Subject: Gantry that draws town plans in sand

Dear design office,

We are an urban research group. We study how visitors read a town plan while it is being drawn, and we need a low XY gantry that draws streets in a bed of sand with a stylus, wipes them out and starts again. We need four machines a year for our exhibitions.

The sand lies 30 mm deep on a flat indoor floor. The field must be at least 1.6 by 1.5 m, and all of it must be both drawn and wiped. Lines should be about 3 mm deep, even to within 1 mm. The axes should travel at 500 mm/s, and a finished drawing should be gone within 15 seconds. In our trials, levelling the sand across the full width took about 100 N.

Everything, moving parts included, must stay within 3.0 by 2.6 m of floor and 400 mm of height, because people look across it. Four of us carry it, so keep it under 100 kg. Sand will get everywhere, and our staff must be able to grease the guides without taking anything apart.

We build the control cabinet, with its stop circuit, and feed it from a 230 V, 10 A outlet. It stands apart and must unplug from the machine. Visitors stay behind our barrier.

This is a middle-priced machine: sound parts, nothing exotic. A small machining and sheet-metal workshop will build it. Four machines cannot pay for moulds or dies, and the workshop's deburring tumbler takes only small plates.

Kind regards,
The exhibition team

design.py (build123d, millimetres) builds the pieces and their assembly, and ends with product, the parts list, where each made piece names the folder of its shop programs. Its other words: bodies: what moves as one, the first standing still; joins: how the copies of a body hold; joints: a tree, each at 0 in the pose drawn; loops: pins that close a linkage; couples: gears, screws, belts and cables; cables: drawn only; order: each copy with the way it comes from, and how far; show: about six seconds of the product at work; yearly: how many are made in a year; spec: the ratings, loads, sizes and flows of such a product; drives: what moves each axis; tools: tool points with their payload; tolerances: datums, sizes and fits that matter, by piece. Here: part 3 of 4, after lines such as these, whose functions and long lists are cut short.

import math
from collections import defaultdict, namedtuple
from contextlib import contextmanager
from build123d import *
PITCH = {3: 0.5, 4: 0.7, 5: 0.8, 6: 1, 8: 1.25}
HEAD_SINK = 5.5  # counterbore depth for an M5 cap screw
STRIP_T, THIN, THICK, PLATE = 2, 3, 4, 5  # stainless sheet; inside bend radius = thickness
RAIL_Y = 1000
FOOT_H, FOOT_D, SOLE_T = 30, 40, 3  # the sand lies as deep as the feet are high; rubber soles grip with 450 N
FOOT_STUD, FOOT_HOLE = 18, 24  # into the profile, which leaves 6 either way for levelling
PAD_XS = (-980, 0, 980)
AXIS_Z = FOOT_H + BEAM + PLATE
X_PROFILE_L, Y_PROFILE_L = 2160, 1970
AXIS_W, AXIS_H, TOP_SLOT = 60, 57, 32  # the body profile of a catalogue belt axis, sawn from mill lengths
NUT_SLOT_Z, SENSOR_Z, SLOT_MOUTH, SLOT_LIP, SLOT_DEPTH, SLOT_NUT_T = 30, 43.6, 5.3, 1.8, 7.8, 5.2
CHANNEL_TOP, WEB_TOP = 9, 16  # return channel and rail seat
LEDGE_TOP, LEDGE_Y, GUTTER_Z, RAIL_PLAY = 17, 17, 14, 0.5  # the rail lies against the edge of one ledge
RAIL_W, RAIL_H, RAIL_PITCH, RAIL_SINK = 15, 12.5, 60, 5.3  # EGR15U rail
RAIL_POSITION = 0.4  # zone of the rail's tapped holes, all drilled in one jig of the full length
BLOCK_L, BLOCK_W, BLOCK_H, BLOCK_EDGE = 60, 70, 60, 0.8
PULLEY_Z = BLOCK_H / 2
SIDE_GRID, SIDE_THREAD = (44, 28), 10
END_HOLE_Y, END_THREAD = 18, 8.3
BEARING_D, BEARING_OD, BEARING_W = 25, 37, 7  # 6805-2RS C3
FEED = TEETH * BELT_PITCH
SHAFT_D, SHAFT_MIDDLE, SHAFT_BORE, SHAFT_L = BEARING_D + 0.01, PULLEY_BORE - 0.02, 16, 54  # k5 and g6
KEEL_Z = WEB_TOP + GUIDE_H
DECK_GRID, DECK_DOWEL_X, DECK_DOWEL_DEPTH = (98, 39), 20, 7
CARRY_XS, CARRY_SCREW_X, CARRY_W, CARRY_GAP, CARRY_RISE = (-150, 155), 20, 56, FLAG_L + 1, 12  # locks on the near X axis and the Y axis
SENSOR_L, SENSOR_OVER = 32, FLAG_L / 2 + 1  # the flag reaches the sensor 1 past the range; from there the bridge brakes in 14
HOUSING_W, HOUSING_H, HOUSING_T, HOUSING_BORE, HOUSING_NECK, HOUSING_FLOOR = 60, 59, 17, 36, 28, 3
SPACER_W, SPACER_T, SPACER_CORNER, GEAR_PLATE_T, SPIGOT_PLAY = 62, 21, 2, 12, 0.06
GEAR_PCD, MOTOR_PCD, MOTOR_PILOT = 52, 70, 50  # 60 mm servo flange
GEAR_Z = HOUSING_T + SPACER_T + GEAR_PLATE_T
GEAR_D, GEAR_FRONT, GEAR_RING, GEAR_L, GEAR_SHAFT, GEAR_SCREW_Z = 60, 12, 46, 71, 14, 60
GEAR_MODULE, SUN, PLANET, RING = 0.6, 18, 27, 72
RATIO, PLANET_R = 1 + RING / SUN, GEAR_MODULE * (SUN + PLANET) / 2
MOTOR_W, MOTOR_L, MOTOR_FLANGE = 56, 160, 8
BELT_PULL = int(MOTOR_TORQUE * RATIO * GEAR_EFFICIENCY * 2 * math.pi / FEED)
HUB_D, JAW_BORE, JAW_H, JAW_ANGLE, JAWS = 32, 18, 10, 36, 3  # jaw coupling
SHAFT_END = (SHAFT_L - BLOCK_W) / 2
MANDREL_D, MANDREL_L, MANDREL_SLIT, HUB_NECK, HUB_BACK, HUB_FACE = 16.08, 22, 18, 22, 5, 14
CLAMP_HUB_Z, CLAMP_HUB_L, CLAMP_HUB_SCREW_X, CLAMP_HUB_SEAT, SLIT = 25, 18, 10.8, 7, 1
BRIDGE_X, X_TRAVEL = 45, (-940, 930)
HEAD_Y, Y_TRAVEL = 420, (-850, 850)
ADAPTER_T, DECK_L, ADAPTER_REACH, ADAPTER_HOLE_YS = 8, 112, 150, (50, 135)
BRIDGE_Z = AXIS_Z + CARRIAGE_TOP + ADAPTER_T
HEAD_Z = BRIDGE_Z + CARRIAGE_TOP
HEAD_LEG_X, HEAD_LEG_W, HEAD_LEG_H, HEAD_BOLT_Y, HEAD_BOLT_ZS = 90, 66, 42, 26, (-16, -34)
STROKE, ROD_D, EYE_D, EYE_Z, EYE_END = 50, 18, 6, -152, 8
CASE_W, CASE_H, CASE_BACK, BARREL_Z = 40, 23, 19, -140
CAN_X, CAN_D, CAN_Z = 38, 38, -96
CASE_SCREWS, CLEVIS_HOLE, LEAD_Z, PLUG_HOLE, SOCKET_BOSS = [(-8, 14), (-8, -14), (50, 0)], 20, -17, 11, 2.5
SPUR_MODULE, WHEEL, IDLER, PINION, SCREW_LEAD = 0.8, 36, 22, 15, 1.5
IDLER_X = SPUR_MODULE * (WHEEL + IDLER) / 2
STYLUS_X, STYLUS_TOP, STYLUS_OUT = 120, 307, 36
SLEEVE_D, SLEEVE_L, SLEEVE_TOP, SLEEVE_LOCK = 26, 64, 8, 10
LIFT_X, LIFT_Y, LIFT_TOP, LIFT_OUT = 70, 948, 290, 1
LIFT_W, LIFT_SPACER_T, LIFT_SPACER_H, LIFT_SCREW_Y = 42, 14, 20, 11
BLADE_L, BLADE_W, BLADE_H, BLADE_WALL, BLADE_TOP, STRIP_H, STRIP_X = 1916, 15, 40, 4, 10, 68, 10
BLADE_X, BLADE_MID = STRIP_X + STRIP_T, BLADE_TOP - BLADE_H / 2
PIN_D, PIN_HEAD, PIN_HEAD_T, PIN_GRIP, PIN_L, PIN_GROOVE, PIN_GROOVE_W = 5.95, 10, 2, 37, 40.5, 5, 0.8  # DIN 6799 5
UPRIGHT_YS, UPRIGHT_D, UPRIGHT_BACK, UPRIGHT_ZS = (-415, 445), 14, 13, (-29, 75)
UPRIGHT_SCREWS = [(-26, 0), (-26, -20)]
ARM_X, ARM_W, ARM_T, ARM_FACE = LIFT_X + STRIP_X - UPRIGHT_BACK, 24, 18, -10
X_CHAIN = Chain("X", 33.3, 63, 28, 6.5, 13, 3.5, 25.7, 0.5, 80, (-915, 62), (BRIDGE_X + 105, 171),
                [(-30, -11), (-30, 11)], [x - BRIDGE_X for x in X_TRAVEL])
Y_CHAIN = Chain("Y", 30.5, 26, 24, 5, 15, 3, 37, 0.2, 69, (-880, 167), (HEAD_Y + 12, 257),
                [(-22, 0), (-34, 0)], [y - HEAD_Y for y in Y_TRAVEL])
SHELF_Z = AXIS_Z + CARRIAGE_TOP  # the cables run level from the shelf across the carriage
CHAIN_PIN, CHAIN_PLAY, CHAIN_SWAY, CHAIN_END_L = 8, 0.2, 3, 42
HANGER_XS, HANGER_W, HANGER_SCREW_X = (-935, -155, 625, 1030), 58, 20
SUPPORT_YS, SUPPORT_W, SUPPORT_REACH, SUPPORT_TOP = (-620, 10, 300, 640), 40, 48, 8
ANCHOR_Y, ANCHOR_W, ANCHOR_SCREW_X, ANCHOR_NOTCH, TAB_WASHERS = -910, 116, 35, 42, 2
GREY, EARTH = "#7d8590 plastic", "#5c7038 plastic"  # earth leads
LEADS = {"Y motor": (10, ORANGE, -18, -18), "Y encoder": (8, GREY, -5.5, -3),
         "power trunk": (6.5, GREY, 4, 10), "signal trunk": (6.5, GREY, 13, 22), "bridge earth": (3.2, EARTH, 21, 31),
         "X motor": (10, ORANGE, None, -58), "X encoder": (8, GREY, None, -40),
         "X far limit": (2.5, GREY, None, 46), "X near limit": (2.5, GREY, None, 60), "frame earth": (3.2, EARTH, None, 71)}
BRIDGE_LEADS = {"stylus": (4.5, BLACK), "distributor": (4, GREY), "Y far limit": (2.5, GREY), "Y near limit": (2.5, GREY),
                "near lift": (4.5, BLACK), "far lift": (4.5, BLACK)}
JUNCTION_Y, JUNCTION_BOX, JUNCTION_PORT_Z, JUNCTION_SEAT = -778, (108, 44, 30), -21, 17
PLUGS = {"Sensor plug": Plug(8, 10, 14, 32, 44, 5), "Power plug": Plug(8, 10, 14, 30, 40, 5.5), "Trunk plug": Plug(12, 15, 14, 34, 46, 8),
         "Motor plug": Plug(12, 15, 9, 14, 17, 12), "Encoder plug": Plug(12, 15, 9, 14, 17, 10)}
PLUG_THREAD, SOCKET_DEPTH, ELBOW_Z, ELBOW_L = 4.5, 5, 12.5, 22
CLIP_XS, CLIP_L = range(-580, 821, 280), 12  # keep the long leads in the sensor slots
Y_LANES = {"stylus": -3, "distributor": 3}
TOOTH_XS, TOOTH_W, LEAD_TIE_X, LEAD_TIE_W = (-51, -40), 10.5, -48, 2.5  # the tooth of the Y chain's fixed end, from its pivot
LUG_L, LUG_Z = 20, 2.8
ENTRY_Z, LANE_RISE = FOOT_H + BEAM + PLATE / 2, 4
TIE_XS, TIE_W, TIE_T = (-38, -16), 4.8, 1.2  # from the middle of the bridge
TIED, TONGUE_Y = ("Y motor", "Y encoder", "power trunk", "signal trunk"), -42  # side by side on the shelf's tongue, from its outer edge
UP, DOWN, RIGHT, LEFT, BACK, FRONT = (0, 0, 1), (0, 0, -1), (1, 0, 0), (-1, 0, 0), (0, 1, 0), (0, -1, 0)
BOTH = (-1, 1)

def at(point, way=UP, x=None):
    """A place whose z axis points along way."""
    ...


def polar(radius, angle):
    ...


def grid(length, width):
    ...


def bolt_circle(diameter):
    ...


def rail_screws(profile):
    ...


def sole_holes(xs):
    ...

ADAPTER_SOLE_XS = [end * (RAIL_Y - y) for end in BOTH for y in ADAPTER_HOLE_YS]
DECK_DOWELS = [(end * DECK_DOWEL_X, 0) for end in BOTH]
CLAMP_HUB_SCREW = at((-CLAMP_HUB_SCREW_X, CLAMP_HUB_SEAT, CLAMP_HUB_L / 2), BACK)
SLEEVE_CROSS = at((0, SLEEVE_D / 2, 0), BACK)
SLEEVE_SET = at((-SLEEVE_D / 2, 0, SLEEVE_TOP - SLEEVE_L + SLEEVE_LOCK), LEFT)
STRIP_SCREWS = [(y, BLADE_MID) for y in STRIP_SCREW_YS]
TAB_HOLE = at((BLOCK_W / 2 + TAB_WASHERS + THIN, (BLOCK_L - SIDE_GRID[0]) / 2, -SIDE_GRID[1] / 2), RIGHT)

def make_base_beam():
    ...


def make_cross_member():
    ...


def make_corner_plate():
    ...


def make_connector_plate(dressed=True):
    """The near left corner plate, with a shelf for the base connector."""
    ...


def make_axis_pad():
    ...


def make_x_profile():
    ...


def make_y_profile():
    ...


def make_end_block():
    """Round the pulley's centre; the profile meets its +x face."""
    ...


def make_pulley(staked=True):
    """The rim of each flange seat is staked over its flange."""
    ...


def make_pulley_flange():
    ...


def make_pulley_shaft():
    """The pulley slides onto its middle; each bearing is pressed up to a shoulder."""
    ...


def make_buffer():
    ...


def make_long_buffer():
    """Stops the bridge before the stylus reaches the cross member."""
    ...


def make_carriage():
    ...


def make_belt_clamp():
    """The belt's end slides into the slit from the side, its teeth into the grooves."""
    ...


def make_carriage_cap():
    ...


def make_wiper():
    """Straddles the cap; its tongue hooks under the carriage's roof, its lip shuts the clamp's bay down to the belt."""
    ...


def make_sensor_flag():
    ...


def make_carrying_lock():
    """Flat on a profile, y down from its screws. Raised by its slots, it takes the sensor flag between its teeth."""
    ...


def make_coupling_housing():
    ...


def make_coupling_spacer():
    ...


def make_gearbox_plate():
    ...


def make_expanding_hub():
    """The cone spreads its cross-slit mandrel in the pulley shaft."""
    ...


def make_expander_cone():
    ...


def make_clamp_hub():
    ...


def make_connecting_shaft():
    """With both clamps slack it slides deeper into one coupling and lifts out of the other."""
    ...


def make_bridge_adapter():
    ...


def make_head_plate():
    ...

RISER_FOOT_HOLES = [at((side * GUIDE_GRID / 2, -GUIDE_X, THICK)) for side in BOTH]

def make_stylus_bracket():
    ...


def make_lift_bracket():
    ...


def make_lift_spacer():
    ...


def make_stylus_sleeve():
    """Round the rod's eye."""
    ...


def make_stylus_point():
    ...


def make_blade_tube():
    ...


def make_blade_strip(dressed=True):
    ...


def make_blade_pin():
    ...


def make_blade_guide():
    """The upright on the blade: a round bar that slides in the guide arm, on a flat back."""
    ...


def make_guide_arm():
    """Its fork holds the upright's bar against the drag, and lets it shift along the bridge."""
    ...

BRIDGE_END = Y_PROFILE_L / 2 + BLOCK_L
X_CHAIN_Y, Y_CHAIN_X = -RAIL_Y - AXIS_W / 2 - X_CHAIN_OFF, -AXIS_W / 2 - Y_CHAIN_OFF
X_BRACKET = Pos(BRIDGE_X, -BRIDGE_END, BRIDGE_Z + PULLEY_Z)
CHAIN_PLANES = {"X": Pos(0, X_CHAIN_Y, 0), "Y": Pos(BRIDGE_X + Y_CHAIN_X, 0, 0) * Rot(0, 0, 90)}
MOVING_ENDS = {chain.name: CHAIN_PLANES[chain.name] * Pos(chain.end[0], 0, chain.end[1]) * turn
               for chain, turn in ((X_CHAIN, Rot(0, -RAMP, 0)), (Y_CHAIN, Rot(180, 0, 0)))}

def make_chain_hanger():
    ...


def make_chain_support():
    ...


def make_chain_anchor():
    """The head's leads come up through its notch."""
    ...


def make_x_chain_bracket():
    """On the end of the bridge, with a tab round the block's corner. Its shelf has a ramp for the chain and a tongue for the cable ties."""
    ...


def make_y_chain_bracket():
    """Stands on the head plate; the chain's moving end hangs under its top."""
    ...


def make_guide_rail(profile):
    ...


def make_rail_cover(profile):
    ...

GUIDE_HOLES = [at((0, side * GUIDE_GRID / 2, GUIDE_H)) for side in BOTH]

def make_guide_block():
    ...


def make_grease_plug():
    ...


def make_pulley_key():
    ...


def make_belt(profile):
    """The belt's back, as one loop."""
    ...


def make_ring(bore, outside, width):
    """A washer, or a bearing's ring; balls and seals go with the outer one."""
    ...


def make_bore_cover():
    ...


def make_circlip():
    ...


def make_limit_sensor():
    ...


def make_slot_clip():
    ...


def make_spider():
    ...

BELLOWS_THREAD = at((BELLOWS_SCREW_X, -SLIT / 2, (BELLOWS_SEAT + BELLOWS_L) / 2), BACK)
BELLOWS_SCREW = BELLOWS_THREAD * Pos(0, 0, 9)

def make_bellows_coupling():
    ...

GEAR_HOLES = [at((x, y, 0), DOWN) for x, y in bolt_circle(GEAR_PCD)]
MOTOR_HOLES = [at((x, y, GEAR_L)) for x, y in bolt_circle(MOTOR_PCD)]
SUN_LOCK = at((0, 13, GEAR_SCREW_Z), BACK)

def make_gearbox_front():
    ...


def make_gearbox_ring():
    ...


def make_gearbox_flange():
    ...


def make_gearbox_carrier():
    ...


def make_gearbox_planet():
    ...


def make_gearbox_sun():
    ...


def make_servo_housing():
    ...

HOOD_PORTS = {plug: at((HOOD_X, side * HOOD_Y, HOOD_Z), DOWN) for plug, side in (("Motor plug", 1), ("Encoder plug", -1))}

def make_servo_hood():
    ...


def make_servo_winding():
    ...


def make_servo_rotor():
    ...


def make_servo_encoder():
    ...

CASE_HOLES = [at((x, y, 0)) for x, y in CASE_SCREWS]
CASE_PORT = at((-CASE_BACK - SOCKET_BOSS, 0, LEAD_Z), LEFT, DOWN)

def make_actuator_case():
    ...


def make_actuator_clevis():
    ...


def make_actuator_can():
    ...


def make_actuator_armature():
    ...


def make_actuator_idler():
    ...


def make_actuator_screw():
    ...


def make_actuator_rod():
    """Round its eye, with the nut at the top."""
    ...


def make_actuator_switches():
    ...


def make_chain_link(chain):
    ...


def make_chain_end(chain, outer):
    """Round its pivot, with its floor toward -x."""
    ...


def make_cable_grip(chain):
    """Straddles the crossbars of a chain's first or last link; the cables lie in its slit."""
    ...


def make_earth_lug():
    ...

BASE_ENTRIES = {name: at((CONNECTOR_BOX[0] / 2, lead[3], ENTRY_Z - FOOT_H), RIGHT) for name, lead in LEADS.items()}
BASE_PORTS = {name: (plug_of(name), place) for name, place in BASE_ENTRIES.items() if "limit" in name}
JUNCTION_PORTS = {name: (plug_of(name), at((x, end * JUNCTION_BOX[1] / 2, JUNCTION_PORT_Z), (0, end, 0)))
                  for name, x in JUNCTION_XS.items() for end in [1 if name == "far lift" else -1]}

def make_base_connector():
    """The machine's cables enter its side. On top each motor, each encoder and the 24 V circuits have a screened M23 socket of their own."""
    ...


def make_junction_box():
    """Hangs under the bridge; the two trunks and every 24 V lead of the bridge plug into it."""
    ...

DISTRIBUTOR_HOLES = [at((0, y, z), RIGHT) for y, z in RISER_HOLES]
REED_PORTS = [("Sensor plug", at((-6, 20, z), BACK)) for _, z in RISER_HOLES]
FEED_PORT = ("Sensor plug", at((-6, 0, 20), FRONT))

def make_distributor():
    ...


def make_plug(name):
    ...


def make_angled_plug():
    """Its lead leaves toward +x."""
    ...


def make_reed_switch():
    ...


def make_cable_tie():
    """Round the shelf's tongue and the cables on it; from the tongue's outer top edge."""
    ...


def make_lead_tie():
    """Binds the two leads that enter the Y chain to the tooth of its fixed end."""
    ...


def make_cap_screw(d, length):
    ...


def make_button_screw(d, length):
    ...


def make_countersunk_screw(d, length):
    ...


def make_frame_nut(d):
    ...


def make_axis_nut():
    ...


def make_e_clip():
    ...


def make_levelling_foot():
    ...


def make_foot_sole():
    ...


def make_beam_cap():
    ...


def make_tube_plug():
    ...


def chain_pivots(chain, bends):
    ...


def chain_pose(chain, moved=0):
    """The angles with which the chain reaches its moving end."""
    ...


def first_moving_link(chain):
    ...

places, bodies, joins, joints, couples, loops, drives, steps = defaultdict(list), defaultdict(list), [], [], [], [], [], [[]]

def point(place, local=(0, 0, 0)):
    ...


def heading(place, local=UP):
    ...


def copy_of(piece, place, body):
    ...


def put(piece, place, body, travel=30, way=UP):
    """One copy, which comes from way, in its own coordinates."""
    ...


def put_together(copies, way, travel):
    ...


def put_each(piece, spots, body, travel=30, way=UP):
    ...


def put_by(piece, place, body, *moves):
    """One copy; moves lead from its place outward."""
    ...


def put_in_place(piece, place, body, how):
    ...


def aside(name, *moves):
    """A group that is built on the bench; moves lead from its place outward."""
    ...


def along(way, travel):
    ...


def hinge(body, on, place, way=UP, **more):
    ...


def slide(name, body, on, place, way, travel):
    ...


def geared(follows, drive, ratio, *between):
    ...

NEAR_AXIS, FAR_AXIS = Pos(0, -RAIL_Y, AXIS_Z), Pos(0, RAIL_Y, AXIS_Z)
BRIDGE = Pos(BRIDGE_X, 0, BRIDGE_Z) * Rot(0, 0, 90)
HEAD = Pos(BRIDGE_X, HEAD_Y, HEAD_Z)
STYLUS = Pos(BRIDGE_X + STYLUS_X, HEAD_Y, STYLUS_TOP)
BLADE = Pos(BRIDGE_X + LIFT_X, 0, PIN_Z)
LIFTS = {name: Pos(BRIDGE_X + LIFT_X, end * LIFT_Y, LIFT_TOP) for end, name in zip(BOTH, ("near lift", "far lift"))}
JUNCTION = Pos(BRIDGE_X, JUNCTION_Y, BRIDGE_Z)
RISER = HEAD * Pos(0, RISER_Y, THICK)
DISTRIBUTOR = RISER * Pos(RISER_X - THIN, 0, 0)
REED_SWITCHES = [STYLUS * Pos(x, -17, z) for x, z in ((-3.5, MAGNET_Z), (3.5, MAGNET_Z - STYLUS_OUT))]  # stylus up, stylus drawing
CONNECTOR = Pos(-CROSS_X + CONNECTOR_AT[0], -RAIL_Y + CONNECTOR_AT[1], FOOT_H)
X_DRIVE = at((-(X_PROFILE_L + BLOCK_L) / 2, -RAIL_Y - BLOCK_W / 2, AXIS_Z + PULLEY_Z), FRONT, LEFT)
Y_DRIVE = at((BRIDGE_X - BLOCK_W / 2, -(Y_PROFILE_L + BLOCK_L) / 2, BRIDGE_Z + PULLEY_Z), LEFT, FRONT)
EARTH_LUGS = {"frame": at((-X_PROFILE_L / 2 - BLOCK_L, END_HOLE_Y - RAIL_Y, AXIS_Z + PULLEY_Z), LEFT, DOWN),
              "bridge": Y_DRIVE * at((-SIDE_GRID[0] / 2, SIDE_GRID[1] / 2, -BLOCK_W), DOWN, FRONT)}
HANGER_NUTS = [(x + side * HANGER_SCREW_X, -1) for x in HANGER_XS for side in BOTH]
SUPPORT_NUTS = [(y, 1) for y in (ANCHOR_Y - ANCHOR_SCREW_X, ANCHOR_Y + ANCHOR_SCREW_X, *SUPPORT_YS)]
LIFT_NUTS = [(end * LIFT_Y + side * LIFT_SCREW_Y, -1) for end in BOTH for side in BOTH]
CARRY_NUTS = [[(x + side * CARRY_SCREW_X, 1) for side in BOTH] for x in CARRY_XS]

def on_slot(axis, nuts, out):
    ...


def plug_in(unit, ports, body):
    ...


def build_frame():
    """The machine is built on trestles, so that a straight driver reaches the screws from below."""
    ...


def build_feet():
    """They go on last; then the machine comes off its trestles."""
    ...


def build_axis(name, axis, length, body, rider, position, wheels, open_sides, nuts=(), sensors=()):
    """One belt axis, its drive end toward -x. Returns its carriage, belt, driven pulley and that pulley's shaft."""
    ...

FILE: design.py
def build_drive(joint, face, axis, body, carriage, belt, pulley, shaft):
    """Servo, planetary gearbox and jaw coupling on the side of an end block."""
    wheel, rotor_body, gear = joint + " shaft", joint + " rotor", face * Pos(0, 0, GEAR_Z)
    motor, plate, out = gear * Pos(0, 0, GEAR_L), gear * Pos(0, 0, -GEAR_PLATE_T), heading(face)
    put("Coupling housing", face, body)
    put_each("Cap screw M5x20", [face * Pos(x, y, HOUSING_T - HEAD_SINK) for x, y in grid(*SIDE_GRID)], body)
    with aside(joint + " hub", along(out, 60)):
        joins.append([put("Expanding hub", face, wheel), shaft, "press"])  # clamped from within by the cone, and free when that is slack
        put("Expander cone", face * Pos(0, 0, SHAFT_END - MANDREL_L), wheel, way=DOWN)
        put("Cap screw M5x40", face * Pos(0, 0, HUB_FACE - HEAD_SINK), wheel, 60)
    put("Spider", face * Pos(0, 0, (HUB_FACE + CLAMP_HUB_Z - JAW_H) / 2), wheel)
    put("Coupling spacer", face * Pos(0, 0, HOUSING_T), body)
    pins = [gear * Rot(0, 0, 120 * k) * Pos(PLANET_R, 0, 0) for k in range(3)]
    with aside(joint + " gearbox", along(out, 60)):
        carrier, sun, *rest = put_together(
            [("Gearbox carrier", gear, wheel), ("Gearbox sun", gear, rotor_body), *[("Gearbox planet", pin, f"{joint} planet {k + 1}") for k, pin in enumerate(pins)],
             ("Gearbox front", gear, body), ("Gearbox ring", gear, body), ("Gearbox flange", gear, body)], out, 30)
        hub = face * Pos(0, 0, CLAMP_HUB_Z) * Rot(0, 0, 180)
        joins.append([put("Clamp hub", hub, wheel, 40, DOWN), carrier, "clamp"])
        put("Cap screw M4x14", hub * CLAMP_HUB_SCREW, wheel)
        put("Gearbox plate", plate, body, 50, DOWN)
        put_each("Cap screw M5x16", [plate * at((x, y, HEAD_SINK), DOWN) for x, y in bolt_circle(GEAR_PCD)], body)
    for x, y in bolt_circle(MOTOR_PCD):  # the key reaches these through the motor's screw holes
        put_by("Cap screw M4x40", gear * Pos(x, y, 0), body, along(out, 41), heading(gear, (x, 0, 0)))
    stator, rotor, *_ = put_together([("Servo housing", motor, body), ("Servo rotor", motor, rotor_body), ("Servo winding", motor, body),
                                      ("Servo encoder", motor, body), ("Servo hood", motor, body)], out, 40)
    for x, y in bolt_circle(MOTOR_PCD):
        put_by("Cap screw M5x20", motor * Pos(x, y, MOTOR_FLANGE), body, along(out, 25), heading(motor, (x / 2, y / 2, 0)), heading(motor, (x, 0, 0)))
    put("Set screw M5x6", gear * SUN_LOCK * Pos(0, 0, -0.5), rotor_body)
    plug_in(motor, HOOD_PORTS.items(), body)
    spindle = heading(axis, BACK)
    hinge(wheel, body, at(point(face, (0, 0, -BLOCK_W / 2)), spindle))
    couples.insert(0, {"follows": wheel, "drive": joint, "ratio": 360 / FEED, "between": [pulley, carriage], "belt": belt})
    hinge(rotor_body, body, at(point(motor), spindle))
    geared(rotor_body, wheel, RATIO, sun, carrier)
    for k, pin in enumerate(pins):
        hinge(f"{joint} planet {k + 1}", wheel, at(point(pin, (0, 0, 35)), spindle))
        geared(f"{joint} planet {k + 1}", wheel, -RING / PLANET, rest[k], carrier)
    drives.append({"joint": joint, "by": [stator, rotor], "rated": BELT_PULL, "peak": 3 * BELT_PULL, "speed": 500})


def put_actuator(joint, top, body, moves, out):
    """A rod actuator that hangs under its bracket, its rod so far out."""
    clevis = top * Rot(0, 0, 90 * (moves == "stylus"))
    eye = clevis * Pos(0, 0, EYE_Z - out)
    turning = [("screw", top), ("idler", top * Pos(IDLER_X, 0, 0)), ("armature", top * Pos(CAN_X, 0, 0))]
    case, ram, screw, idler, armature, *_ = names = [copy_of(*copy) for copy in [
        ("Actuator case", top, body), ("Actuator rod", eye, moves), *[("Actuator " + part, place, f"{joint} {part}") for part, place in turning],
        ("Actuator can", turning[2][1], body), ("Actuator switches", top, body), ("Actuator clevis", clevis, body)]]
    steps[-1].append({"put": names, "path": [along(DOWN, 20), along(RIGHT, 100)]})
    put_each("Cap screw M4x10", [top * hole * Pos(0, 0, THICK) for hole in CASE_HOLES], body)
    put("Angled plug", top * CASE_PORT, body, 15)
    slide(joint, moves, body, top * Pos(0, 0, BARREL_Z), UP, (out - STROKE, out))
    for part, place in turning:
        hinge(f"{joint} {part}", body, place * Pos(0, 0, LEAD_Z))
    geared(joint + " screw", joint, -360 / SCREW_LEAD, screw, ram)
    geared(joint + " idler", joint + " screw", -WHEEL / IDLER, idler, screw)
    geared(joint + " armature", joint + " idler", -IDLER / PINION, armature, idler)
    drives.append({"joint": joint, "by": [case, ram], "rated": 200, "peak": 300, "speed": 30})
    return eye


def build_x_axis(axis, side, name):
    near = side < 0
    coupling = axis * at((-(X_PROFILE_L + BLOCK_L) / 2, -side * SHAFT_L / 2, PULLEY_Z), (0, -side, 0), (side, 0, 0))
    with aside(name + " X axis", (0, 30 * side, 0), along(UP, 100)):
        parts = build_axis("X", axis, X_PROFILE_L, "frame", "bridge", BRIDGE_X, ("X shaft", f"X {name} idler"), BOTH if near else (-1,),
                           HANGER_NUTS + CARRY_NUTS[0] if near else (), X_TRAVEL if near else ())
        bellows = put("Bellows coupling", coupling, "X shaft", 40)
        joins.append([bellows, parts[3], "press"])  # its own screw spreads the mandrel, before the tube goes in
    put_each("Cap screw M4x12", [axis * hole * Pos(0, 0, PLATE) for hole in sole_holes(PAD_XS)], "frame")
    return coupling, bellows, parts


def build_gantry():
    far = build_x_axis(FAR_AXIS, 1, "far")
    tube = put("Connecting shaft", at((-(X_PROFILE_L + BLOCK_L) / 2, 0, AXIS_Z + PULLEY_Z), FRONT), "X shaft", 40)
    near = build_x_axis(NEAR_AXIS, -1, "near")
    for (coupling, bellows, parts), side in zip((near, far), BOTH):
        put("Cap screw M5x20", coupling * BELLOWS_SCREW, "X shaft")
        joins.append([bellows, tube, "clamp"])
        adapter = at((BRIDGE_X, side * RAIL_Y, BRIDGE_Z - ADAPTER_T), UP, (-side, 0, 0))
        for dowel in put_each("Dowel 5x12", [adapter * Pos(x, y, -DECK_DOWEL_DEPTH) for x, y in DECK_DOWELS], "bridge"):
            joins.append([dowel, parts[0], "press"])  # m6 in H7 and shut in, drawn at size
        put("Bridge adapter", adapter, "bridge")
        put_each("Countersunk screw M5x16", [adapter * Pos(x, y, ADAPTER_T) for x, y in grid(*DECK_GRID)], "bridge")
    slide("X", "bridge", "frame", Pos(BRIDGE_X, 0, AXIS_Z + KEEL_Z), RIGHT, X_CHAIN.travel)
    slide("Y", "head", "bridge", Pos(BRIDGE_X, HEAD_Y, BRIDGE_Z + KEEL_Z), BACK, Y_CHAIN.travel)
    with aside("Y axis", along(UP, 100)):
        y_axis = build_axis("Y", BRIDGE, Y_PROFILE_L, "bridge", "head", HEAD_Y, ("Y shaft", "Y idler"), (1,), SUPPORT_NUTS + LIFT_NUTS + CARRY_NUTS[1], Y_TRAVEL)
    put_each("Cap screw M4x16", [BRIDGE * hole * Pos(0, 0, ADAPTER_T) for hole in sole_holes(ADAPTER_SOLE_XS)], "bridge")
    build_drive("X", X_DRIVE, NEAR_AXIS, "frame", *near[2])
    build_drive("Y", Y_DRIVE, BRIDGE, "bridge", *y_axis)


def build_blade():
    for end, name in zip(BOTH, ("near", "far")):
        top, nuts = LIFTS[name + " lift"], [nut for nut in LIFT_NUTS if nut[0] * end > 0]
        put("Lift spacer", on_slot(BRIDGE, [(end * LIFT_Y, -1)], 0)[0], "bridge")
        put("Lift bracket", top, "bridge", 60, RIGHT)
        put_each("Cap screw M5x25", on_slot(BRIDGE, nuts, LIFT_SPACER_T + THICK), "bridge")
        put_actuator(name + " lift", top, "bridge", name + " rod", LIFT_OUT)
    with aside("blade", along(RIGHT, 100)):
        tube = put("Blade tube", BLADE, "blade")
        for end in BOTH:
            joins.append([put("Tube plug", BLADE * at((BLADE_X + BLADE_W / 2, end * BLADE_L / 2, BLADE_MID), (0, end, 0)), "blade"), tube, "press"])
        put("Blade strip", BLADE, "blade", way=LEFT)
        put_each("Button screw M4x8", [BLADE * at((STRIP_X, y, z), LEFT) for y, z in STRIP_SCREWS], "blade")
        uprights = [BLADE * Pos(STRIP_X - UPRIGHT_BACK, y, 0) for y in UPRIGHT_YS]
        put_each("Blade guide", uprights, "blade", way=LEFT)
        put_each("Cap screw M4x25", [upright * at((-4, y, z), LEFT) for upright in uprights for y, z in UPRIGHT_SCREWS], "blade")
    pins = [BLADE * at((-ROD_D / 2, end * LIFT_Y, 0), RIGHT) for end in BOTH]
    for pin, body in zip(pins, ("near rod", "far rod")):
        put("Blade pin", pin, body, 45, DOWN)
        put("E-clip", pin * Pos(0, 0, PIN_GRIP + 0.05) * Rot(0, 0, -90), body, 15, LEFT)
    hinge("blade", "near rod", pins[0] * Pos(0, 0, 25))
    loops.append({"between": ["blade", "far rod"], "at": point(pins[1], (0, 0, 25)), "axis": list(RIGHT), "type": "slot", "along": list(BACK)})
    for y in UPRIGHT_YS:
        put_by("Guide arm", Pos(BRIDGE_X, y, BRIDGE_Z), "bridge", along(BACK, 30), along(DOWN, 30), along(LEFT, 150))
    put_each("Cap screw M4x25", [BRIDGE * hole * Pos(0, 0, ARM_T) for hole in sole_holes(UPRIGHT_YS)], "bridge")


def build_head():
    bolts = [(side * HEAD_BOLT_Y, z) for side in BOTH for z in HEAD_BOLT_ZS]
    with aside("head", along(UP, 100)):
        put("Head plate", HEAD, "head")
        put("Stylus bracket", STYLUS, "head", 60, RIGHT)
        put_each("Button screw M5x14", [HEAD * at((HEAD_LEG_X + 2 * THICK, y, z), RIGHT) for y, z in bolts], "head")
        put_each("Nut M5", [HEAD * at((HEAD_LEG_X, y, z), LEFT) for y, z in bolts], "head")
    put_each("Cap screw M5x12", [HEAD * Pos(y, x, THICK) for x, y in grid(*DECK_GRID)], "head")
    eye = put_actuator("stylus", STYLUS, "head", "stylus", STYLUS_OUT) * Rot(0, 0, -90)
    case = f"Actuator case-{len(places['Actuator case'])}"
    joins.extend([switch, case, "glue"] for switch in put_each("Reed switch", REED_SWITCHES, "head", way=FRONT))
    with aside("stylus", along(DOWN, 20)):
        put("Stylus sleeve", eye, "stylus")
        put("Stylus point", eye * Pos(0, 0, SLEEVE_TOP - SLEEVE_L), "stylus", 25, DOWN)
        put("Set screw M4x10", eye * SLEEVE_SET, "stylus")
    put("Set screw M6x25", eye * SLEEVE_CROSS, "stylus")
    with aside("riser", along(UP, 60)):
        put("Y chain bracket", RISER, "head")
        put("Distributor", DISTRIBUTOR, "head", 60, LEFT)
        put_each("Cap screw M3x10", [DISTRIBUTOR * hole * Pos(0, 0, THIN) for hole in DISTRIBUTOR_HOLES], "head")
        plug_in(DISTRIBUTOR, [*REED_PORTS, FEED_PORT], "head")
    put_each("Button screw M4x8", [HEAD * hole * Pos(0, 0, THIN) for hole in RISER_FOOT_HOLES], "head")


def chain_links(chain, fixed):
    """Each link's place and body; those that never leave the lower run stay with the fixed body."""
    first = first_moving_link(chain)
    return [(CHAIN_PLANES[chain.name] * Pos(x, 0, z) * Rot(0, -angle, 0), fixed if k < first else f"{chain.name} link {k + 1}")
            for k, (x, z, angle) in enumerate(chain_pivots(chain, chain_pose(chain))[0])]


def build_chain(chain, fixed, moving):
    plane, last = CHAIN_PLANES[chain.name], MOVING_ENDS[chain.name]
    for piece, place, body in (("fixed", plane * Pos(chain.start[0], 0, chain.start[1]), fixed), ("moving", last, moving)):
        put(f"{chain.name} chain {piece} end", place, body, 40)
        put_each("Countersunk screw M4x12", [place * Pos(x, y, chain.floor - chain.height / 2) for x, y in chain.holes], body)
        put_each("Nut M4", [place * at((x, y, -chain.height / 2 - THIN), DOWN) for x, y in chain.holes], body, 15)
    before, link = fixed, f"{chain.name} chain fixed end-1"
    for k, ((place, body), bend) in enumerate(zip(chain_links(chain, fixed), chain_pose(chain))):
        link, neighbour = put_in_place(chain.name + " chain link", place, body, "opened"), link
        if k in (0, chain.links - 1):  # squeezed in between the crossbars
            put_in_place(chain.name + " cable grip", place * Pos(chain.pitch / 2, 0, 0) * Rot(0, 180 * (k > 0), 0), body, "threaded")
        if body == fixed:  # snapped onto the same pivots as the rest, but never lifted within the travel
            joins.append([link, neighbour, "linked"])
        else:
            hinge(body, before, place, FRONT, range=[round(-bend - CHAIN_SWAY, 1), round(chain.bend - bend + CHAIN_SWAY, 1)], limp=True)
        before = body
    loops.append({"between": [before, moving], "at": point(last), "axis": heading(last, BACK)})


def build_chains():
    put_each("Chain hanger", [NEAR_AXIS * Pos(x, -AXIS_W / 2, NUT_SLOT_Z) for x in HANGER_XS], "frame", way=FRONT)
    put_each("Button screw M5x10", on_slot(NEAR_AXIS, HANGER_NUTS, THIN), "frame")
    on_left = lambda y: BRIDGE * at((y, AXIS_W / 2, NUT_SLOT_Z), UP, LEFT)
    put_each("Chain support", [on_left(y) for y in SUPPORT_YS], "bridge", way=FRONT)
    put("Chain anchor", on_left(ANCHOR_Y), "bridge", way=FRONT)
    put_each("Button screw M5x10", on_slot(BRIDGE, SUPPORT_NUTS, THIN), "bridge")
    for axis, x, nuts, body in zip((NEAR_AXIS, BRIDGE), CARRY_XS, CARRY_NUTS, ("frame", "bridge")):
        put("Carrying lock", on_slot(axis, [(x, 1)], 0)[0], body)
        put_each("Button screw M5x10", on_slot(axis, nuts, THIN), body)
    for k in range(TAB_WASHERS, 0, -1):
        put("Washer M5", X_BRACKET * TAB_HOLE * Pos(0, 0, -THIN - k), "bridge")
    put("X chain bracket", X_BRACKET, "bridge", 40, FRONT)
    put_each("Washer M5", [X_BRACKET * at((side * END_HOLE_Y, -THIN, 0), FRONT) for side in BOTH], "bridge")
    put_each("Cap screw M5x10", [X_BRACKET * at((side * END_HOLE_Y, -THIN - 1, 0), FRONT) for side in BOTH], "bridge")
    put("Cap screw M5x12", X_BRACKET * TAB_HOLE, "bridge")
    for body, lug in EARTH_LUGS.items():
        put("Earth lug", lug, body)
        put("Cap screw M5x8", lug * Pos(0, 0, 1), body)
    build_chain(X_CHAIN, "frame", "bridge")
    build_chain(Y_CHAIN, "bridge", "head")


def build_wiring():
    put("Junction box", JUNCTION, "bridge", way=DOWN)
    put_each("Cap screw M4x25", [BRIDGE * hole * Pos(0, 0, JUNCTION_SEAT) for hole in sole_holes([JUNCTION_Y])], "bridge")
    plug_in(JUNCTION, JUNCTION_PORTS.values(), "bridge")
    for x in TIE_XS:
        joins.append([put_in_place("Cable tie", Pos(BRIDGE_X + x, TONGUE_Y - BRIDGE_END, SHELF_Z), "bridge", "tied"), "X chain bracket-1", "tie"])
    tooth = CHAIN_PLANES["Y"] * Pos(Y_CHAIN.start[0] + LEAD_TIE_X, 0, Y_CHAIN.start[1])
    joins.append([put_in_place("Lead tie", tooth, "bridge", "tied"), "Y chain fixed end-1", "tie"])
    for axis, side, profile, body in ((NEAR_AXIS, 1, "X profile-2", "frame"), (BRIDGE, 1, "Y profile-1", "bridge"), (BRIDGE, -1, "Y profile-1", "bridge")):
        clips = put_each("Slot clip", [axis * at((x, side * AXIS_W / 2, SENSOR_Z), UP, (side, 0, 0)) for x in CLIP_XS], body, 5, BACK)
        joins.extend([clip, profile, "clamp"] for clip in clips)

# ================================================================ cables
def run(body, d, *corners):
    """Points along straight stretches between corners, which are rounded to bends that the cable bears."""
    spots = [Vector(c) for c in corners]
    ways = [(b - a).normalized() for a, b in zip(spots, spots[1:])]
    marks = [(spots[0], ways[0])]
    for spot, before, after in zip(spots[1:], ways, ways[1:]):
        back = 3.3 * d * math.tan(math.radians(before.get_angle(after)) / 2)
        marks += [(spot - before * back, before), (spot + after * back, after)]
    return [[body, [round(v, 2) for v in spot], [round(v, 4) for v in way]] for spot, way in marks + [(spots[-1], ways[-1])]]


def through_chain(chain, fixed, lane, rise=0):
    links = chain_links(chain, fixed)[first_moving_link(chain) - 1:]
    return [[body, point(place, (chain.pitch / 2, lane, rise * heading(place)[2])), heading(place, RIGHT)] for place, body in links]


def to_sensor(travel, far):
    """Places along a sensor slot, each with its rise; the far sensor's lead passes under the near one."""
    first, last = (x + end * SENSOR_OVER - SENSOR_L / 2 for end, x in zip(BOTH, travel))
    if far:
        return [(first - 24, -1.3), (first - 12, -4.4), (last - 24, -4.4), (last - 12, 0), (last, 0)]
    return [(first - 24, 1.3), (first - 12, 0), (first, 0)]


def tail(unit, port):
    """Where the lead leaves its plug."""
    plug, place = port
    return point(unit * place, (0, 0, PLUGS[plug].length))


def servo_tail(drive, lead):
    plug = "Motor plug" if "motor" in lead else "Encoder plug"
    return tail(drive * Pos(0, 0, GEAR_Z + GEAR_L), (plug, HOOD_PORTS[plug]))


def actuator_tail(top):
    return point(top * CASE_PORT, (ELBOW_L, 0, ELBOW_Z))


IN_SLOT, UNDER_BRIDGE = AXIS_W / 2 - SLOT_DEPTH + 2.6, BRIDGE_Z + JUNCTION_PORT_Z


def frame_lead(name):
    d = LEADS[name][0]
    ex, ey, _ = start = tail(CONNECTOR, BASE_PORTS[name]) if name in BASE_PORTS else point(CONNECTOR * BASE_ENTRIES[name], (0, 0, -6))
    if name == "frame earth":
        lx, ly, _ = end = point(EARTH_LUGS["frame"], (LUG_L / 2 + 2, 0, LUG_Z))
        return run("frame", d, start, (ex + 30, ey, ENTRY_Z), (lx - 40, ly, ENTRY_Z), (lx, ly, ENTRY_Z), end)
    if "limit" in name:  # between beam and axis, then along the sensor slot
        y, turn = IN_SLOT - RAIL_Y, -1060 + 6 * ("far" in name)
        slot = [(spot, y, AXIS_Z + SENSOR_Z + rise) for spot, rise in to_sensor(X_TRAVEL, "far" in name)]
        z = slot[0][2]
        return run("frame", d, start, (turn, ey, ENTRY_Z), (turn, y + 20, ENTRY_Z), (turn, y + 20, z), (turn + 20, y, z), *slot)
    hx, _, hz = end = servo_tail(X_DRIVE, name)
    return run("frame", d, start, (ex + 20, ey, ENTRY_Z), (hx, ey, hz), end)


def chain_lead(name):
    """Through the X chain and down onto the shelf's tongue; the trunks go on across the carriage's deck to the junction box."""
    d, _, lane, _ = LEADS[name]
    x, y, (x0, z0) = BRIDGE_X, X_CHAIN_Y + lane, X_CHAIN.start
    ex, ey, _ = start = point(CONNECTOR * BASE_ENTRIES[name], (0, 0, -6))
    through = run("frame", d, start, (ex + 25, ey, ENTRY_Z), (ex + 70, ey, z0), (-1095, ey, z0), (-1040, y + 8, 96),
                  (x0 - 35, y, z0 + LANE_RISE), (x0, y, z0 + LANE_RISE)) + through_chain(X_CHAIN, "frame", lane, LANE_RISE)
    leaving = point(MOVING_ENDS["X"], (-15, lane, LANE_RISE))
    if name == "bridge earth":
        lx, ly, _ = end = point(EARTH_LUGS["bridge"], (LUG_L / 2 + 2, 0, LUG_Z))
        return through + run("bridge", d, leaving, (x + 54, y, SHELF_Z + 14), (lx, ly, SHELF_Z + 14), end)
    tied, z = TONGUE_Y - BRIDGE_END + sum(LEADS[other][0] for other in TIED[:TIED.index(name)]) + d / 2, SHELF_Z + d / 2
    if "trunk" in name:
        px, py, _ = end = tail(JUNCTION, JUNCTION_PORTS[name])
        over = x - 81 + lane
        way = [(over, tied, z), (over, -965, z), (over, -925, UNDER_BRIDGE), (px, py - 14, UNDER_BRIDGE)]
    else:
        hx, hy, hz = end = servo_tail(Y_DRIVE, name)
        way = [(x - 54, tied, z), (hx + 22, hy, hz)]
    return through + run("bridge", d, leaving, (x + 35, tied, z), *way, end)


def bridge_lead(name):
    """From the junction box to a limit sensor, a lift or, through the Y chain, the head."""
    d, x, far, low, slot_z = BRIDGE_LEADS[name][0], BRIDGE_X, "far" in name, UNDER_BRIDGE, BRIDGE_Z + SENSOR_Z
    px, py, _ = start = tail(JUNCTION, JUNCTION_PORTS[name])
    if "limit" in name:
        slot = [(x - IN_SLOT, spot, slot_z + rise) for spot, rise in to_sensor(Y_TRAVEL, far)]
        up, turn, z = x - 43 - 4 * far, -931 - 4 * far, slot[0][2]
        return run("bridge", d, start, (px, py - 18, low), (up, -918, low), (up, turn, low), (up, turn, z), (x - IN_SLOT, turn, z), *slot)
    if "lift" in name:
        lx, ly, _ = end = actuator_tail(LIFTS[name])
        way = ([(px, py + 14, low), (lx, py + 50, slot_z), (x + IN_SLOT, py + 90, slot_z), (x + IN_SLOT, ly - 78, slot_z), (lx, ly - 43, slot_z)] if far else
               [(px, py - 40, low), (lx, ly + 33, slot_z)])
        return run("bridge", d, start, *way, (lx, ly, slot_z), end)
    lane, (y0, z0), (y1, z1), deck = Y_LANES[name], Y_CHAIN.start, Y_CHAIN.end, HEAD_Z + 13
    cx = x + Y_CHAIN_X - lane
    through = run("bridge", d, start, (px, -862, low), (cx, y0 - 40, low), (cx, y0 - 68, low), (cx, y0 - 68, z0), (cx, y0, z0))
    if name == "distributor":
        dx, dy, dz = end = tail(DISTRIBUTOR, FEED_PORT)
        way = [(cx, dy - 18, z1), (dx, dy - 18, dz)]
    else:
        sx, sy, _ = end = actuator_tail(STYLUS)
        way = [(cx, sy - 25, z1), (cx, sy - 66, deck), (x + 15, sy - 66, deck), (x + 50, sy, deck), (sx, sy, deck)]
    return through + through_chain(Y_CHAIN, "bridge", lane) + run("head", d, (cx, y1 - 15, z1), *way, end)


def lay_cables():
    cables = [{"d": d, "finish": finish, "through": frame_lead(name) if lane is None else chain_lead(name)} for name, (d, finish, lane, _) in LEADS.items()]
    cables += [{"d": d, "finish": finish, "through": bridge_lead(name)} for name, (d, finish) in BRIDGE_LEADS.items()]
    for k, (port, switch) in enumerate(zip(REED_PORTS, REED_SWITCHES)):
        (px, py, pz), (sx, sy, sz), z = tail(DISTRIBUTOR, port), point(switch, (0, -2, -10)), HEAD_Z + 17 + 3 * k
        through = run("head", 2.5, (px, py, pz), (px, py + 40, pz), (BRIDGE_X + 15, py + 40, z), (BRIDGE_X + 45, HEAD_Y - 42, z), (sx, HEAD_Y - 42, z),
                      (sx, HEAD_Y - 42, sz - 34), (sx, sy, sz - 34), (sx, sy, sz))
        cables.append({"d": 2.5, "finish": "#c9ccd0 plastic", "through": through})
    return cables


def work_cycle():
    """Draws a block and a roundabout, lifts the stylus, lowers the blade to the level of the sand and wipes half of the bed."""
    up, down, rate = STYLUS_OUT, LIFT_OUT - STROKE, 12
    ring = [(x - 90, y - 240, 0, 0, 1) for x, y in (polar(90, -22.5 * k) for k in range(1, 17))]
    legs = [(160, 0, 0, 0, 4), (160, -240, 0, 0, 6), (0, -240, 0, 0, 4), *ring, (160, -900, up, down, 20), (-860, -900, up, down, 25)]
    show, start, bent = [], (0, 0, 0, 0), {chain.name: chain_pose(chain) for chain in (X_CHAIN, Y_CHAIN)}
    for *goal, frames in legs:
        for k in range(1, frames + 1):
            x, y, stylus, blade = (a + (b - a) * k / frames for a, b in zip(start, goal))
            move = {"X": x, "Y": y, "stylus": stylus, "near lift": blade, "far lift": blade}
            for chain, moved in ((X_CHAIN, x), (Y_CHAIN, y)):
                bends = chain_pose(chain, moved)
                move |= {f"{chain.name} link {n + 1}": bends[n] - bent[chain.name][n] for n in range(first_moving_link(chain), chain.links - 2)}
            show.append({"move": {name: round(value, 5) for name, value in move.items()}, "seconds": 1 / rate, "steady": True})
        start = goal
    return show


# ================================================================ list of pieces
def female(spots, d, depth, pitch=None):
    return [{"male": False, "d": d, "pitch": pitch or PITCH[d], "from": point(spot), "to": point(spot, (0, 0, -depth))} for spot in spots]


def male(d, z0, z1, pitch=None):
    return [{"male": True, "d": d, "pitch": pitch or PITCH[d], "from": [0, 0, z0], "to": [0, 0, z1]}]


def socket_threads(ports):
    return [thread for plug, place in ports for thread in female([place], PLUGS[plug].thread, SOCKET_DEPTH, 1)]


def bought_plug(name, thread, finish, grams):
    return bought(name, NYLON, finish, grams, male(thread, 0, -PLUG_THREAD, 1))


def bought(name, material, finish, grams, threads=()):
    return {"bought": name, "material": material, "finish": finish, "grams": grams, **({"threads": threads} if threads else {})}


MADE = {
    ("aluminium 6063-T6", "aluminium"): ["Base beam", "Cross member", "X profile", "Y profile", "Blade tube"],
    ("aluminium 6061-T6", "aluminium"): ["Axis pad", "End block", "Pulley", "Carriage", "Belt clamp", "Coupling housing", "Coupling spacer", "Gearbox plate",
                                         "Connecting shaft", "Bridge adapter", "Lift spacer", "Guide arm", "Stylus sleeve"],
    ("aluminium 7075-T6", "aluminium"): ["Expanding hub", "Clamp hub"],
    ("stainless steel 303", "stainless steel"): ["Pulley shaft", "Expander cone", "Stylus point", "Blade pin"],
    ("stainless steel 304", "stainless steel"): ["Corner plate", "Connector plate", "Head plate", "Stylus bracket", "Lift bracket", "Blade strip", "Chain hanger",
                                                 "Chain support", "Chain anchor", "X chain bracket", "Y chain bracket", "Carrying lock", "Pulley flange"],
    ("mild steel S235", "zinc steel"): ["Sensor flag"],
    ("PA12", "black plastic"): ["Carriage cap", "Blade guide"],
    ("PA12", "#1f6fd0 plastic"): ["Wiper"],
    ("rubber NBR", "black rubber"): ["Buffer", "Long buffer"],
}
GEARBOX = "planetary gearbox, size 60, ratio 5, 40 N m"
SERVO = "AC servo motor 230 V 400 W, 1.27 N m at 3000 rpm, with absolute encoder"
ACTUATOR = "linear actuator 24 V 30 W, 200 N, stroke 50, with spur gearbox, self-locking lead screw, limit switches and a magnet for reed switches"
X_LINKS, Y_LINKS = "drag chain 50 x 21, R75", "drag chain 16 x 18, R48"
BEARING = "sealed ball bearing 6805-2RS C3"
FOOT = "levelling foot M8, 40 across, with a bonded rubber sole"
STEEL, ALLOY, NYLON = "steel C45", "aluminium 6061-T6", "PA6-GF30"
BOUGHT = {
    "X guide rail": bought("linear guide rail EGR15U, 2008 long", "hardened shaft steel", "steel", 2520),
    "Y guide rail": bought("linear guide rail EGR15U, 1830 long", "hardened shaft steel", "steel", 2300),
    "X rail cover": bought("self-adhesive rail cover strip 11 x 0.3, 2008 long", "stainless spring steel 301", "stainless steel", 52),
    "Y rail cover": bought("self-adhesive rail cover strip 11 x 0.3, 1830 long", "stainless spring steel 301", "stainless steel", 48),
    "Guide block": bought("recirculating ball guide block EGH15SA, sealed, with side grease nipple", "bearing steel 100Cr6", "steel", 90, female(GUIDE_HOLES, 4, 6.5)),
    "Grease plug": bought("ribbed stopper for a 5 mm hole", "LDPE", GREY, 0.2),
    "Pulley key": bought("parallel key DIN 6885-3 A 8 x 5 x 20", STEEL, "steel", 6),
    "X belt": bought("open-ended toothed belt 25 HTD 5M, steel cords, 4500 long", "TPU", "black rubber", 380),  # the clamps stand 110 apart
    "Y belt": bought("open-ended toothed belt 25 HTD 5M, steel cords, 4120 long", "TPU", "black rubber", 350),
    "Bore cover": bought("end cover seal VK 37 x 7, rubber on a steel cup", "rubber NBR", "black rubber", 9),
    "Circlip": bought("circlip DIN 472 37 x 1.5", "spring steel", "blackened steel", 4) | {"flexible": True},
    "Limit sensor": bought("inductive sensor 24 V, PNP, normally closed, with slot clamp", NYLON, "black plastic", 3),
    "Spider": bought("coupling spider 32, 98 Shore A", "TPU", "red plastic", 3.5),
    "Bellows coupling": bought("bellows coupling 15 N m with 16 mm expanding mandrel", ALLOY, "stainless steel", 300, female([BELLOWS_THREAD], 5, 14)),
    "Gearbox front": bought(GEARBOX, STEEL, "chrome", 200, female(GEAR_HOLES, 5, 11)),
    "Gearbox ring": bought(GEARBOX, STEEL, "blackened steel", 350),
    "Gearbox flange": bought(GEARBOX, ALLOY, "aluminium", 170, female(MOTOR_HOLES, 5, GEAR_L - GEAR_RING)),
    "Gearbox carrier": bought(GEARBOX, STEEL, "steel", 170),
    "Gearbox planet": bought(GEARBOX, STEEL, "steel", 17),
    "Gearbox sun": bought(GEARBOX, STEEL, "steel", 70, female([SUN_LOCK], 5, 6)),
    "Servo housing": bought(SERVO, ALLOY, "#8d939b paint", 480),
    "Servo hood": bought(SERVO, ALLOY, "#8d939b paint", 110, socket_threads(HOOD_PORTS.items())),
    "Servo winding": bought(SERVO, "copper", "copper", 650),
    "Servo rotor": bought(SERVO, STEEL, "steel", 420),
    "Servo encoder": bought(SERVO, "FR4", "green plastic", 6),
    "Actuator case": bought(ACTUATOR, "aluminium A380", "#aeb1b5 paint", 320, female(CASE_HOLES, 4, 8) + socket_threads([("Power plug", CASE_PORT)])),
    "Actuator clevis": bought(ACTUATOR, ALLOY, "aluminium", 11),
    "Actuator can": bought(ACTUATOR, "steel DC01", "zinc steel", 220),
    "Actuator armature": bought(ACTUATOR, "copper", "copper", 120),
    "Actuator idler": bought(ACTUATOR, "acetal (POM)", "white plastic", 3),
    "Actuator screw": bought(ACTUATOR, STEEL, "steel", 80),
    "Actuator rod": bought(ACTUATOR, ALLOY, "aluminium", 60),
    "Actuator switches": bought(ACTUATOR, "FR4", "green plastic", 2),
    "X chain link": bought(X_LINKS, NYLON, "black plastic", 22),
    "X chain fixed end": bought(X_LINKS, NYLON, "black plastic", 15),
    "X chain moving end": bought(X_LINKS, NYLON, "black plastic", 15),
    "Y chain link": bought(Y_LINKS, NYLON, "black plastic", 11),
    "Y chain fixed end": bought(Y_LINKS, NYLON, "black plastic", 8),
    "Y chain moving end": bought(Y_LINKS, NYLON, "black plastic", 8),
    "Base connector": bought("connector housing 400 V 16 A with five keyed M23 sockets, screened compartments, earth contact and clamping cable entries",
                             "aluminium A380", "grey paint", 850, socket_threads(BASE_PORTS.values())),
    "Junction box": bought("junction box 24 V 4 A, IP67, two M12 and six M8 sockets", NYLON, "black plastic", 170, socket_threads(JUNCTION_PORTS.values())),
    "Distributor": bought("sensor distributor 24 V, three M8 sockets", NYLON, "black plastic", 15,
                          female(DISTRIBUTOR_HOLES, 3, 8) + socket_threads([*REED_PORTS, FEED_PORT])),
    "Sensor plug": bought_plug("sensor plug M8, A-coded, four pins", 8, "dark grey plastic", 8),
    "Power plug": bought_plug("plug M8, B-coded, 30 V 3 A", 8, "black plastic", 8),
    "Angled plug": bought_plug("angled plug M8, B-coded, 30 V 3 A", 8, "black plastic", 8),
    "Trunk plug": bought_plug("plug M12, A-coded, eight pins, 30 V 2 A", 12, "dark grey plastic", 18),
    "Motor plug": bought_plug("screened plug M12, S-coded, 630 V 12 A, three pins and earth", 12, "zinc steel", 15),
    "Encoder plug": bought_plug("screened plug M12, A-coded, eight pins", 12, "zinc steel", 15),
    "Slot clip": bought("cable clip for a 5 mm slot", "PA6", "#aeb1b5 plastic", 0.1),
    "Lead tie": bought("cable tie 2.5 x 100", "PA6", "white plastic", 0.3) | {"flexible": True},
    "Reed switch": bought("self-adhesive reed switch 24 V", NYLON, "black plastic", 1),
    "Cable tie": bought("cable tie 4.8 x 160", "PA6", "white plastic", 1) | {"flexible": True},
    "X cable grip": bought("strain relief insert for a drag chain 50 x 21", "TPE", "black rubber", 14),
    "Y cable grip": bought("strain relief insert for a drag chain 16 x 18", "TPE", "black rubber", 5),
    "Earth lug": bought("toothed earthing ring terminal M5, 2.5 mm2", "phosphor bronze", "zinc steel", 2),
    "Beam cap": bought("end cap for a 40 x 40 slot 8 profile, with ribbed peg", "PA6", "#aeb1b5 plastic", 5),
    "Tube plug": bought("ribbed plug for a 40 x 15 tube", "LDPE", "black plastic", 2.5),
    "Levelling foot": bought(FOOT, STEEL, "zinc steel", 80, male(8, 16, FOOT_H + FOOT_STUD)),
    "Foot sole": bought(FOOT, "rubber NBR", "black rubber", 5),
    "Frame nut M8": bought("slot nut, slot 8, M8", STEEL, "zinc steel", 13, female([Pos()], 8, 6.5)),
    "Frame nut M5": bought("slot nut, slot 8, M5", STEEL, "zinc steel", 15, female([Pos()], 5, 6.5)),
    "Axis nut M5": bought("flat slot nut 12 x 10.6 x 5.2, M5", STEEL, "zinc steel", 4.4, female([Pos()], 5, SLOT_NUT_T)),
    "Bearing outer ring": bought(BEARING, "bearing steel 100Cr6", "steel", 14),
    "Bearing inner ring": bought(BEARING, "bearing steel 100Cr6", "steel", 8),
    "E-clip": {"bought": "DIN6799 5"},
}
# Stainless A2-70. Every screw and nut but those of the earth lugs, the feet and the carrying locks goes in with medium thread locker.
STANDARDS = {"Cap screw": "ISO4762", "Button screw": "ISO7380", "Countersunk screw": "ISO10642", "Set screw": "ISO4026",
             "Nut": "ISO4032", "Washer": "ISO7089", "Dowel": "ISO2338"}


def list_pieces():
    pieces = {name: {"folder": name.lower().replace(" ", "_"), "material": material, "finish": finish}
              for (material, finish), names in MADE.items() for name in names} | BOUGHT
    for name in places.keys() - pieces.keys():
        kind, _, size = name.rpartition(" ")
        pieces[name] = {"bought": f"{STANDARDS[kind]} {size}", "finish": "stainless steel"}
    return {name: pieces[name] for name in places}


def rail_seat_tolerances(profile):
    """From the rail's seat, its ledge and the drive end."""
    web = (CHANNEL_TOP + WEB_TOP) / 2
    return {"general": "ISO 2768-mK", "datums": [[0, RAIL_W / 4, WEB_TOP], [0, -RAIL_W / 2, (WEB_TOP + LEDGE_TOP) / 2], [-profile / 2, 0, web]],
            "features": [{"at": point(screw, (0, 0, web - WEB_TOP)), "position": RAIL_POSITION} for screw in rail_screws(profile)]}


def copies(piece, part):
    return [place * part for place in places[piece]]


build_frame()
build_gantry()
build_blade()
build_head()
build_chains()
build_wiring()
build_feet()

if __name__ == "__main__":
    assembly = Compound(children=[
        *copies("Base beam", make_base_beam()),  # Base beam
        *copies("Cross member", make_cross_member()),  # Cross member
        *copies("X profile", make_x_profile()),  # X profile
        *copies("Y profile", make_y_profile()),  # Y profile
        *copies("Blade tube", make_blade_tube()),  # Blade tube
        *copies("Axis pad", make_axis_pad()),  # Axis pad
        *copies("End block", make_end_block()),  # End block
        *copies("Pulley", make_pulley()),  # Pulley
        *copies("Carriage", make_carriage()),  # Carriage
        *copies("Belt clamp", make_belt_clamp()),  # Belt clamp
        *copies("Coupling housing", make_coupling_housing()),  # Coupling housing
        *copies("Coupling spacer", make_coupling_spacer()),  # Coupling spacer
        *copies("Gearbox plate", make_gearbox_plate()),  # Gearbox plate
        *copies("Connecting shaft", make_connecting_shaft()),  # Connecting shaft
        *copies("Bridge adapter", make_bridge_adapter()),  # Bridge adapter
        *copies("Lift spacer", make_lift_spacer()),  # Lift spacer
        *copies("Guide arm", make_guide_arm()),  # Guide arm
        *copies("Stylus sleeve", make_stylus_sleeve()),  # Stylus sleeve
        *copies("Expanding hub", make_expanding_hub()),  # Expanding hub
        *copies("Clamp hub", make_clamp_hub()),  # Clamp hub
        *copies("Pulley shaft", make_pulley_shaft()),  # Pulley shaft
        *copies("Expander cone", make_expander_cone()),  # Expander cone
        *copies("Stylus point", make_stylus_point()),  # Stylus point
        *copies("Blade pin", make_blade_pin()),  # Blade pin
        *copies("Corner plate", make_corner_plate()),  # Corner plate
        *copies("Connector plate", make_connector_plate()),  # Connector plate
        *copies("Head plate", make_head_plate()),  # Head plate
        *copies("Stylus bracket", make_stylus_bracket()),  # Stylus bracket
        *copies("Lift bracket", make_lift_bracket()),  # Lift bracket
        *copies("Blade strip", make_blade_strip()),  # Blade strip
        *copies("Chain hanger", make_chain_hanger()),  # Chain hanger
        *copies("Chain support", make_chain_support()),  # Chain support
        *copies("Chain anchor", make_chain_anchor()),  # Chain anchor
        *copies("X chain bracket", make_x_chain_bracket()),  # X chain bracket
        *copies("Y chain bracket", make_y_chain_bracket()),  # Y chain bracket
        *copies("Carrying lock", make_carrying_lock()),  # Carrying lock
        *copies("Sensor flag", make_sensor_flag()),  # Sensor flag
        *copies("Carriage cap", make_carriage_cap()),  # Carriage cap
        *copies("Blade guide", make_blade_guide()),  # Blade guide
        *copies("Wiper", make_wiper()),  # Wiper
        *copies("Buffer", make_buffer()),  # Buffer
        *copies("Long buffer", make_long_buffer()),  # Long buffer
        *copies("Pulley flange", make_pulley_flange()),  # Pulley flange
        *copies("X guide rail", make_guide_rail(X_PROFILE_L)),  # X guide rail
        *copies("Y guide rail", make_guide_rail(Y_PROFILE_L)),  # Y guide rail
        *copies("Guide block", make_guide_block()),  # Guide block
        *copies("X rail cover", make_rail_cover(X_PROFILE_L)),  # X rail cover
        *copies("Y rail cover", make_rail_cover(Y_PROFILE_L)),  # Y rail cover
        *copies("Grease plug", make_grease_plug()),  # Grease plug
        *copies("Pulley key", make_pulley_key()),  # Pulley key
        *copies("X belt", make_belt(X_PROFILE_L)),  # X belt
        *copies("Y belt", make_belt(Y_PROFILE_L)),  # Y belt
        *copies("Bore cover", make_bore_cover()),  # Bore cover
        *copies("Circlip", make_circlip()),  # Circlip
        *copies("Limit sensor", make_limit_sensor()),  # Limit sensor
        *copies("Spider", make_spider()),  # Spider
        *copies("Bellows coupling", make_bellows_coupling()),  # Bellows coupling
        *copies("Gearbox front", make_gearbox_front()),  # Gearbox front
        *copies("Gearbox ring", make_gearbox_ring()),  # Gearbox ring
        *copies("Gearbox flange", make_gearbox_flange()),  # Gearbox flange
        *copies("Gearbox carrier", make_gearbox_carrier()),  # Gearbox carrier
        *copies("Gearbox planet", make_gearbox_planet()),  # Gearbox planet
        *copies("Gearbox sun", make_gearbox_sun()),  # Gearbox sun
        *copies("Servo housing", make_servo_housing()),  # Servo housing
        *copies("Servo hood", make_servo_hood()),  # Servo hood
        *copies("Servo winding", make_servo_winding()),  # Servo winding
        *copies("Servo rotor", make_servo_rotor()),  # Servo rotor
        *copies("Servo encoder", make_servo_encoder()),  # Servo encoder
        *copies("Actuator case", make_actuator_case()),  # Actuator case
        *copies("Actuator clevis", make_actuator_clevis()),  # Actuator clevis
        *copies("Actuator can", make_actuator_can()),  # Actuator can
        *copies("Actuator armature", make_actuator_armature()),  # Actuator armature
        *copies("Actuator idler", make_actuator_idler()),  # Actuator idler
        *copies("Actuator screw", make_actuator_screw()),  # Actuator screw
        *copies("Actuator rod", make_actuator_rod()),  # Actuator rod
        *copies("Actuator switches", make_actuator_switches()),  # Actuator switches
        *copies("X chain link", make_chain_link(X_CHAIN)),  # X chain link
        *copies("X chain fixed end", make_chain_end(X_CHAIN, outer=False)),  # X chain fixed end
        *copies("X chain moving end", make_chain_end(X_CHAIN, outer=True)),  # X chain moving end
        *copies("Y chain link", make_chain_link(Y_CHAIN)),  # Y chain link
        *copies("Y chain fixed end", make_chain_end(Y_CHAIN, outer=False)),  # Y chain fixed end
        *copies("Y chain moving end", make_chain_end(Y_CHAIN, outer=True)),  # Y chain moving end
        *copies("Base connector", make_base_connector()),  # Base connector
        *copies("Distributor", make_distributor()),  # Distributor
        *copies("Sensor plug", make_plug("Sensor plug")),  # Sensor plug
        *copies("Power plug", make_plug("Power plug")),  # Power plug
        *copies("Trunk plug", make_plug("Trunk plug")),  # Trunk plug
        *copies("Motor plug", make_plug("Motor plug")),  # Motor plug
        *copies("Encoder plug", make_plug("Encoder plug")),  # Encoder plug
        *copies("Angled plug", make_angled_plug()),  # Angled plug
        *copies("Junction box", make_junction_box()),  # Junction box
        *copies("Slot clip", make_slot_clip()),  # Slot clip
        *copies("Lead tie", make_lead_tie()),  # Lead tie
        *copies("Reed switch", make_reed_switch()),  # Reed switch
        *copies("Cable tie", make_cable_tie()),  # Cable tie
        *copies("X cable grip", make_cable_grip(X_CHAIN)),  # X cable grip
        *copies("Y cable grip", make_cable_grip(Y_CHAIN)),  # Y cable grip
        *copies("Earth lug", make_earth_lug()),  # Earth lug
        *copies("Beam cap", make_beam_cap()),  # Beam cap
        *copies("Tube plug", make_tube_plug()),  # Tube plug
        *copies("Levelling foot", make_levelling_foot()),  # Levelling foot
        *copies("Foot sole", make_foot_sole()),  # Foot sole
        *copies("Frame nut M8", make_frame_nut(8)),  # Frame nut M8
        *copies("Frame nut M5", make_frame_nut(5)),  # Frame nut M5
        *copies("Axis nut M5", make_axis_nut()),  # Axis nut M5
        *copies("Bearing outer ring", make_ring(28.84, BEARING_OD, BEARING_W)),  # Bearing outer ring
        *copies("Bearing inner ring", make_ring(BEARING_D, 28.8, BEARING_W)),  # Bearing inner ring
        *copies("E-clip", make_e_clip()),  # E-clip
        *copies("Button screw M4x8", make_button_screw(4, 8)),  # Button screw M4x8
        *copies("Button screw M5x10", make_button_screw(5, 10)),  # Button screw M5x10
        *copies("Button screw M5x14", make_button_screw(5, 14)),  # Button screw M5x14
        *copies("Button screw M8x16", make_button_screw(8, 16)),  # Button screw M8x16
        *copies("Cap screw M3x10", make_cap_screw(3, 10)),  # Cap screw M3x10
        *copies("Cap screw M3x16", make_cap_screw(3, 16)),  # Cap screw M3x16
        *copies("Cap screw M4x10", make_cap_screw(4, 10)),  # Cap screw M4x10
        *copies("Cap screw M4x12", make_cap_screw(4, 12)),  # Cap screw M4x12
        *copies("Cap screw M4x14", make_cap_screw(4, 14)),  # Cap screw M4x14
        *copies("Cap screw M4x16", make_cap_screw(4, 16)),  # Cap screw M4x16
        *copies("Cap screw M4x25", make_cap_screw(4, 25)),  # Cap screw M4x25
        *copies("Cap screw M4x40", make_cap_screw(4, 40)),  # Cap screw M4x40
        *copies("Cap screw M5x10", make_cap_screw(5, 10)),  # Cap screw M5x10
        *copies("Cap screw M5x12", make_cap_screw(5, 12)),  # Cap screw M5x12
        *copies("Cap screw M5x16", make_cap_screw(5, 16)),  # Cap screw M5x16
        *copies("Cap screw M5x20", make_cap_screw(5, 20)),  # Cap screw M5x20
        *copies("Cap screw M5x25", make_cap_screw(5, 25)),  # Cap screw M5x25
        *copies("Cap screw M5x40", make_cap_screw(5, 40)),  # Cap screw M5x40
        *copies("Cap screw M5x55", make_cap_screw(5, 55)),  # Cap screw M5x55
        *copies("Cap screw M5x70", make_cap_screw(5, 70)),  # Cap screw M5x70
        *copies("Cap screw M5x8", make_cap_screw(5, 8)),  # Cap screw M5x8
        *copies("Countersunk screw M3x12", make_countersunk_screw(3, 12)),  # Countersunk screw M3x12
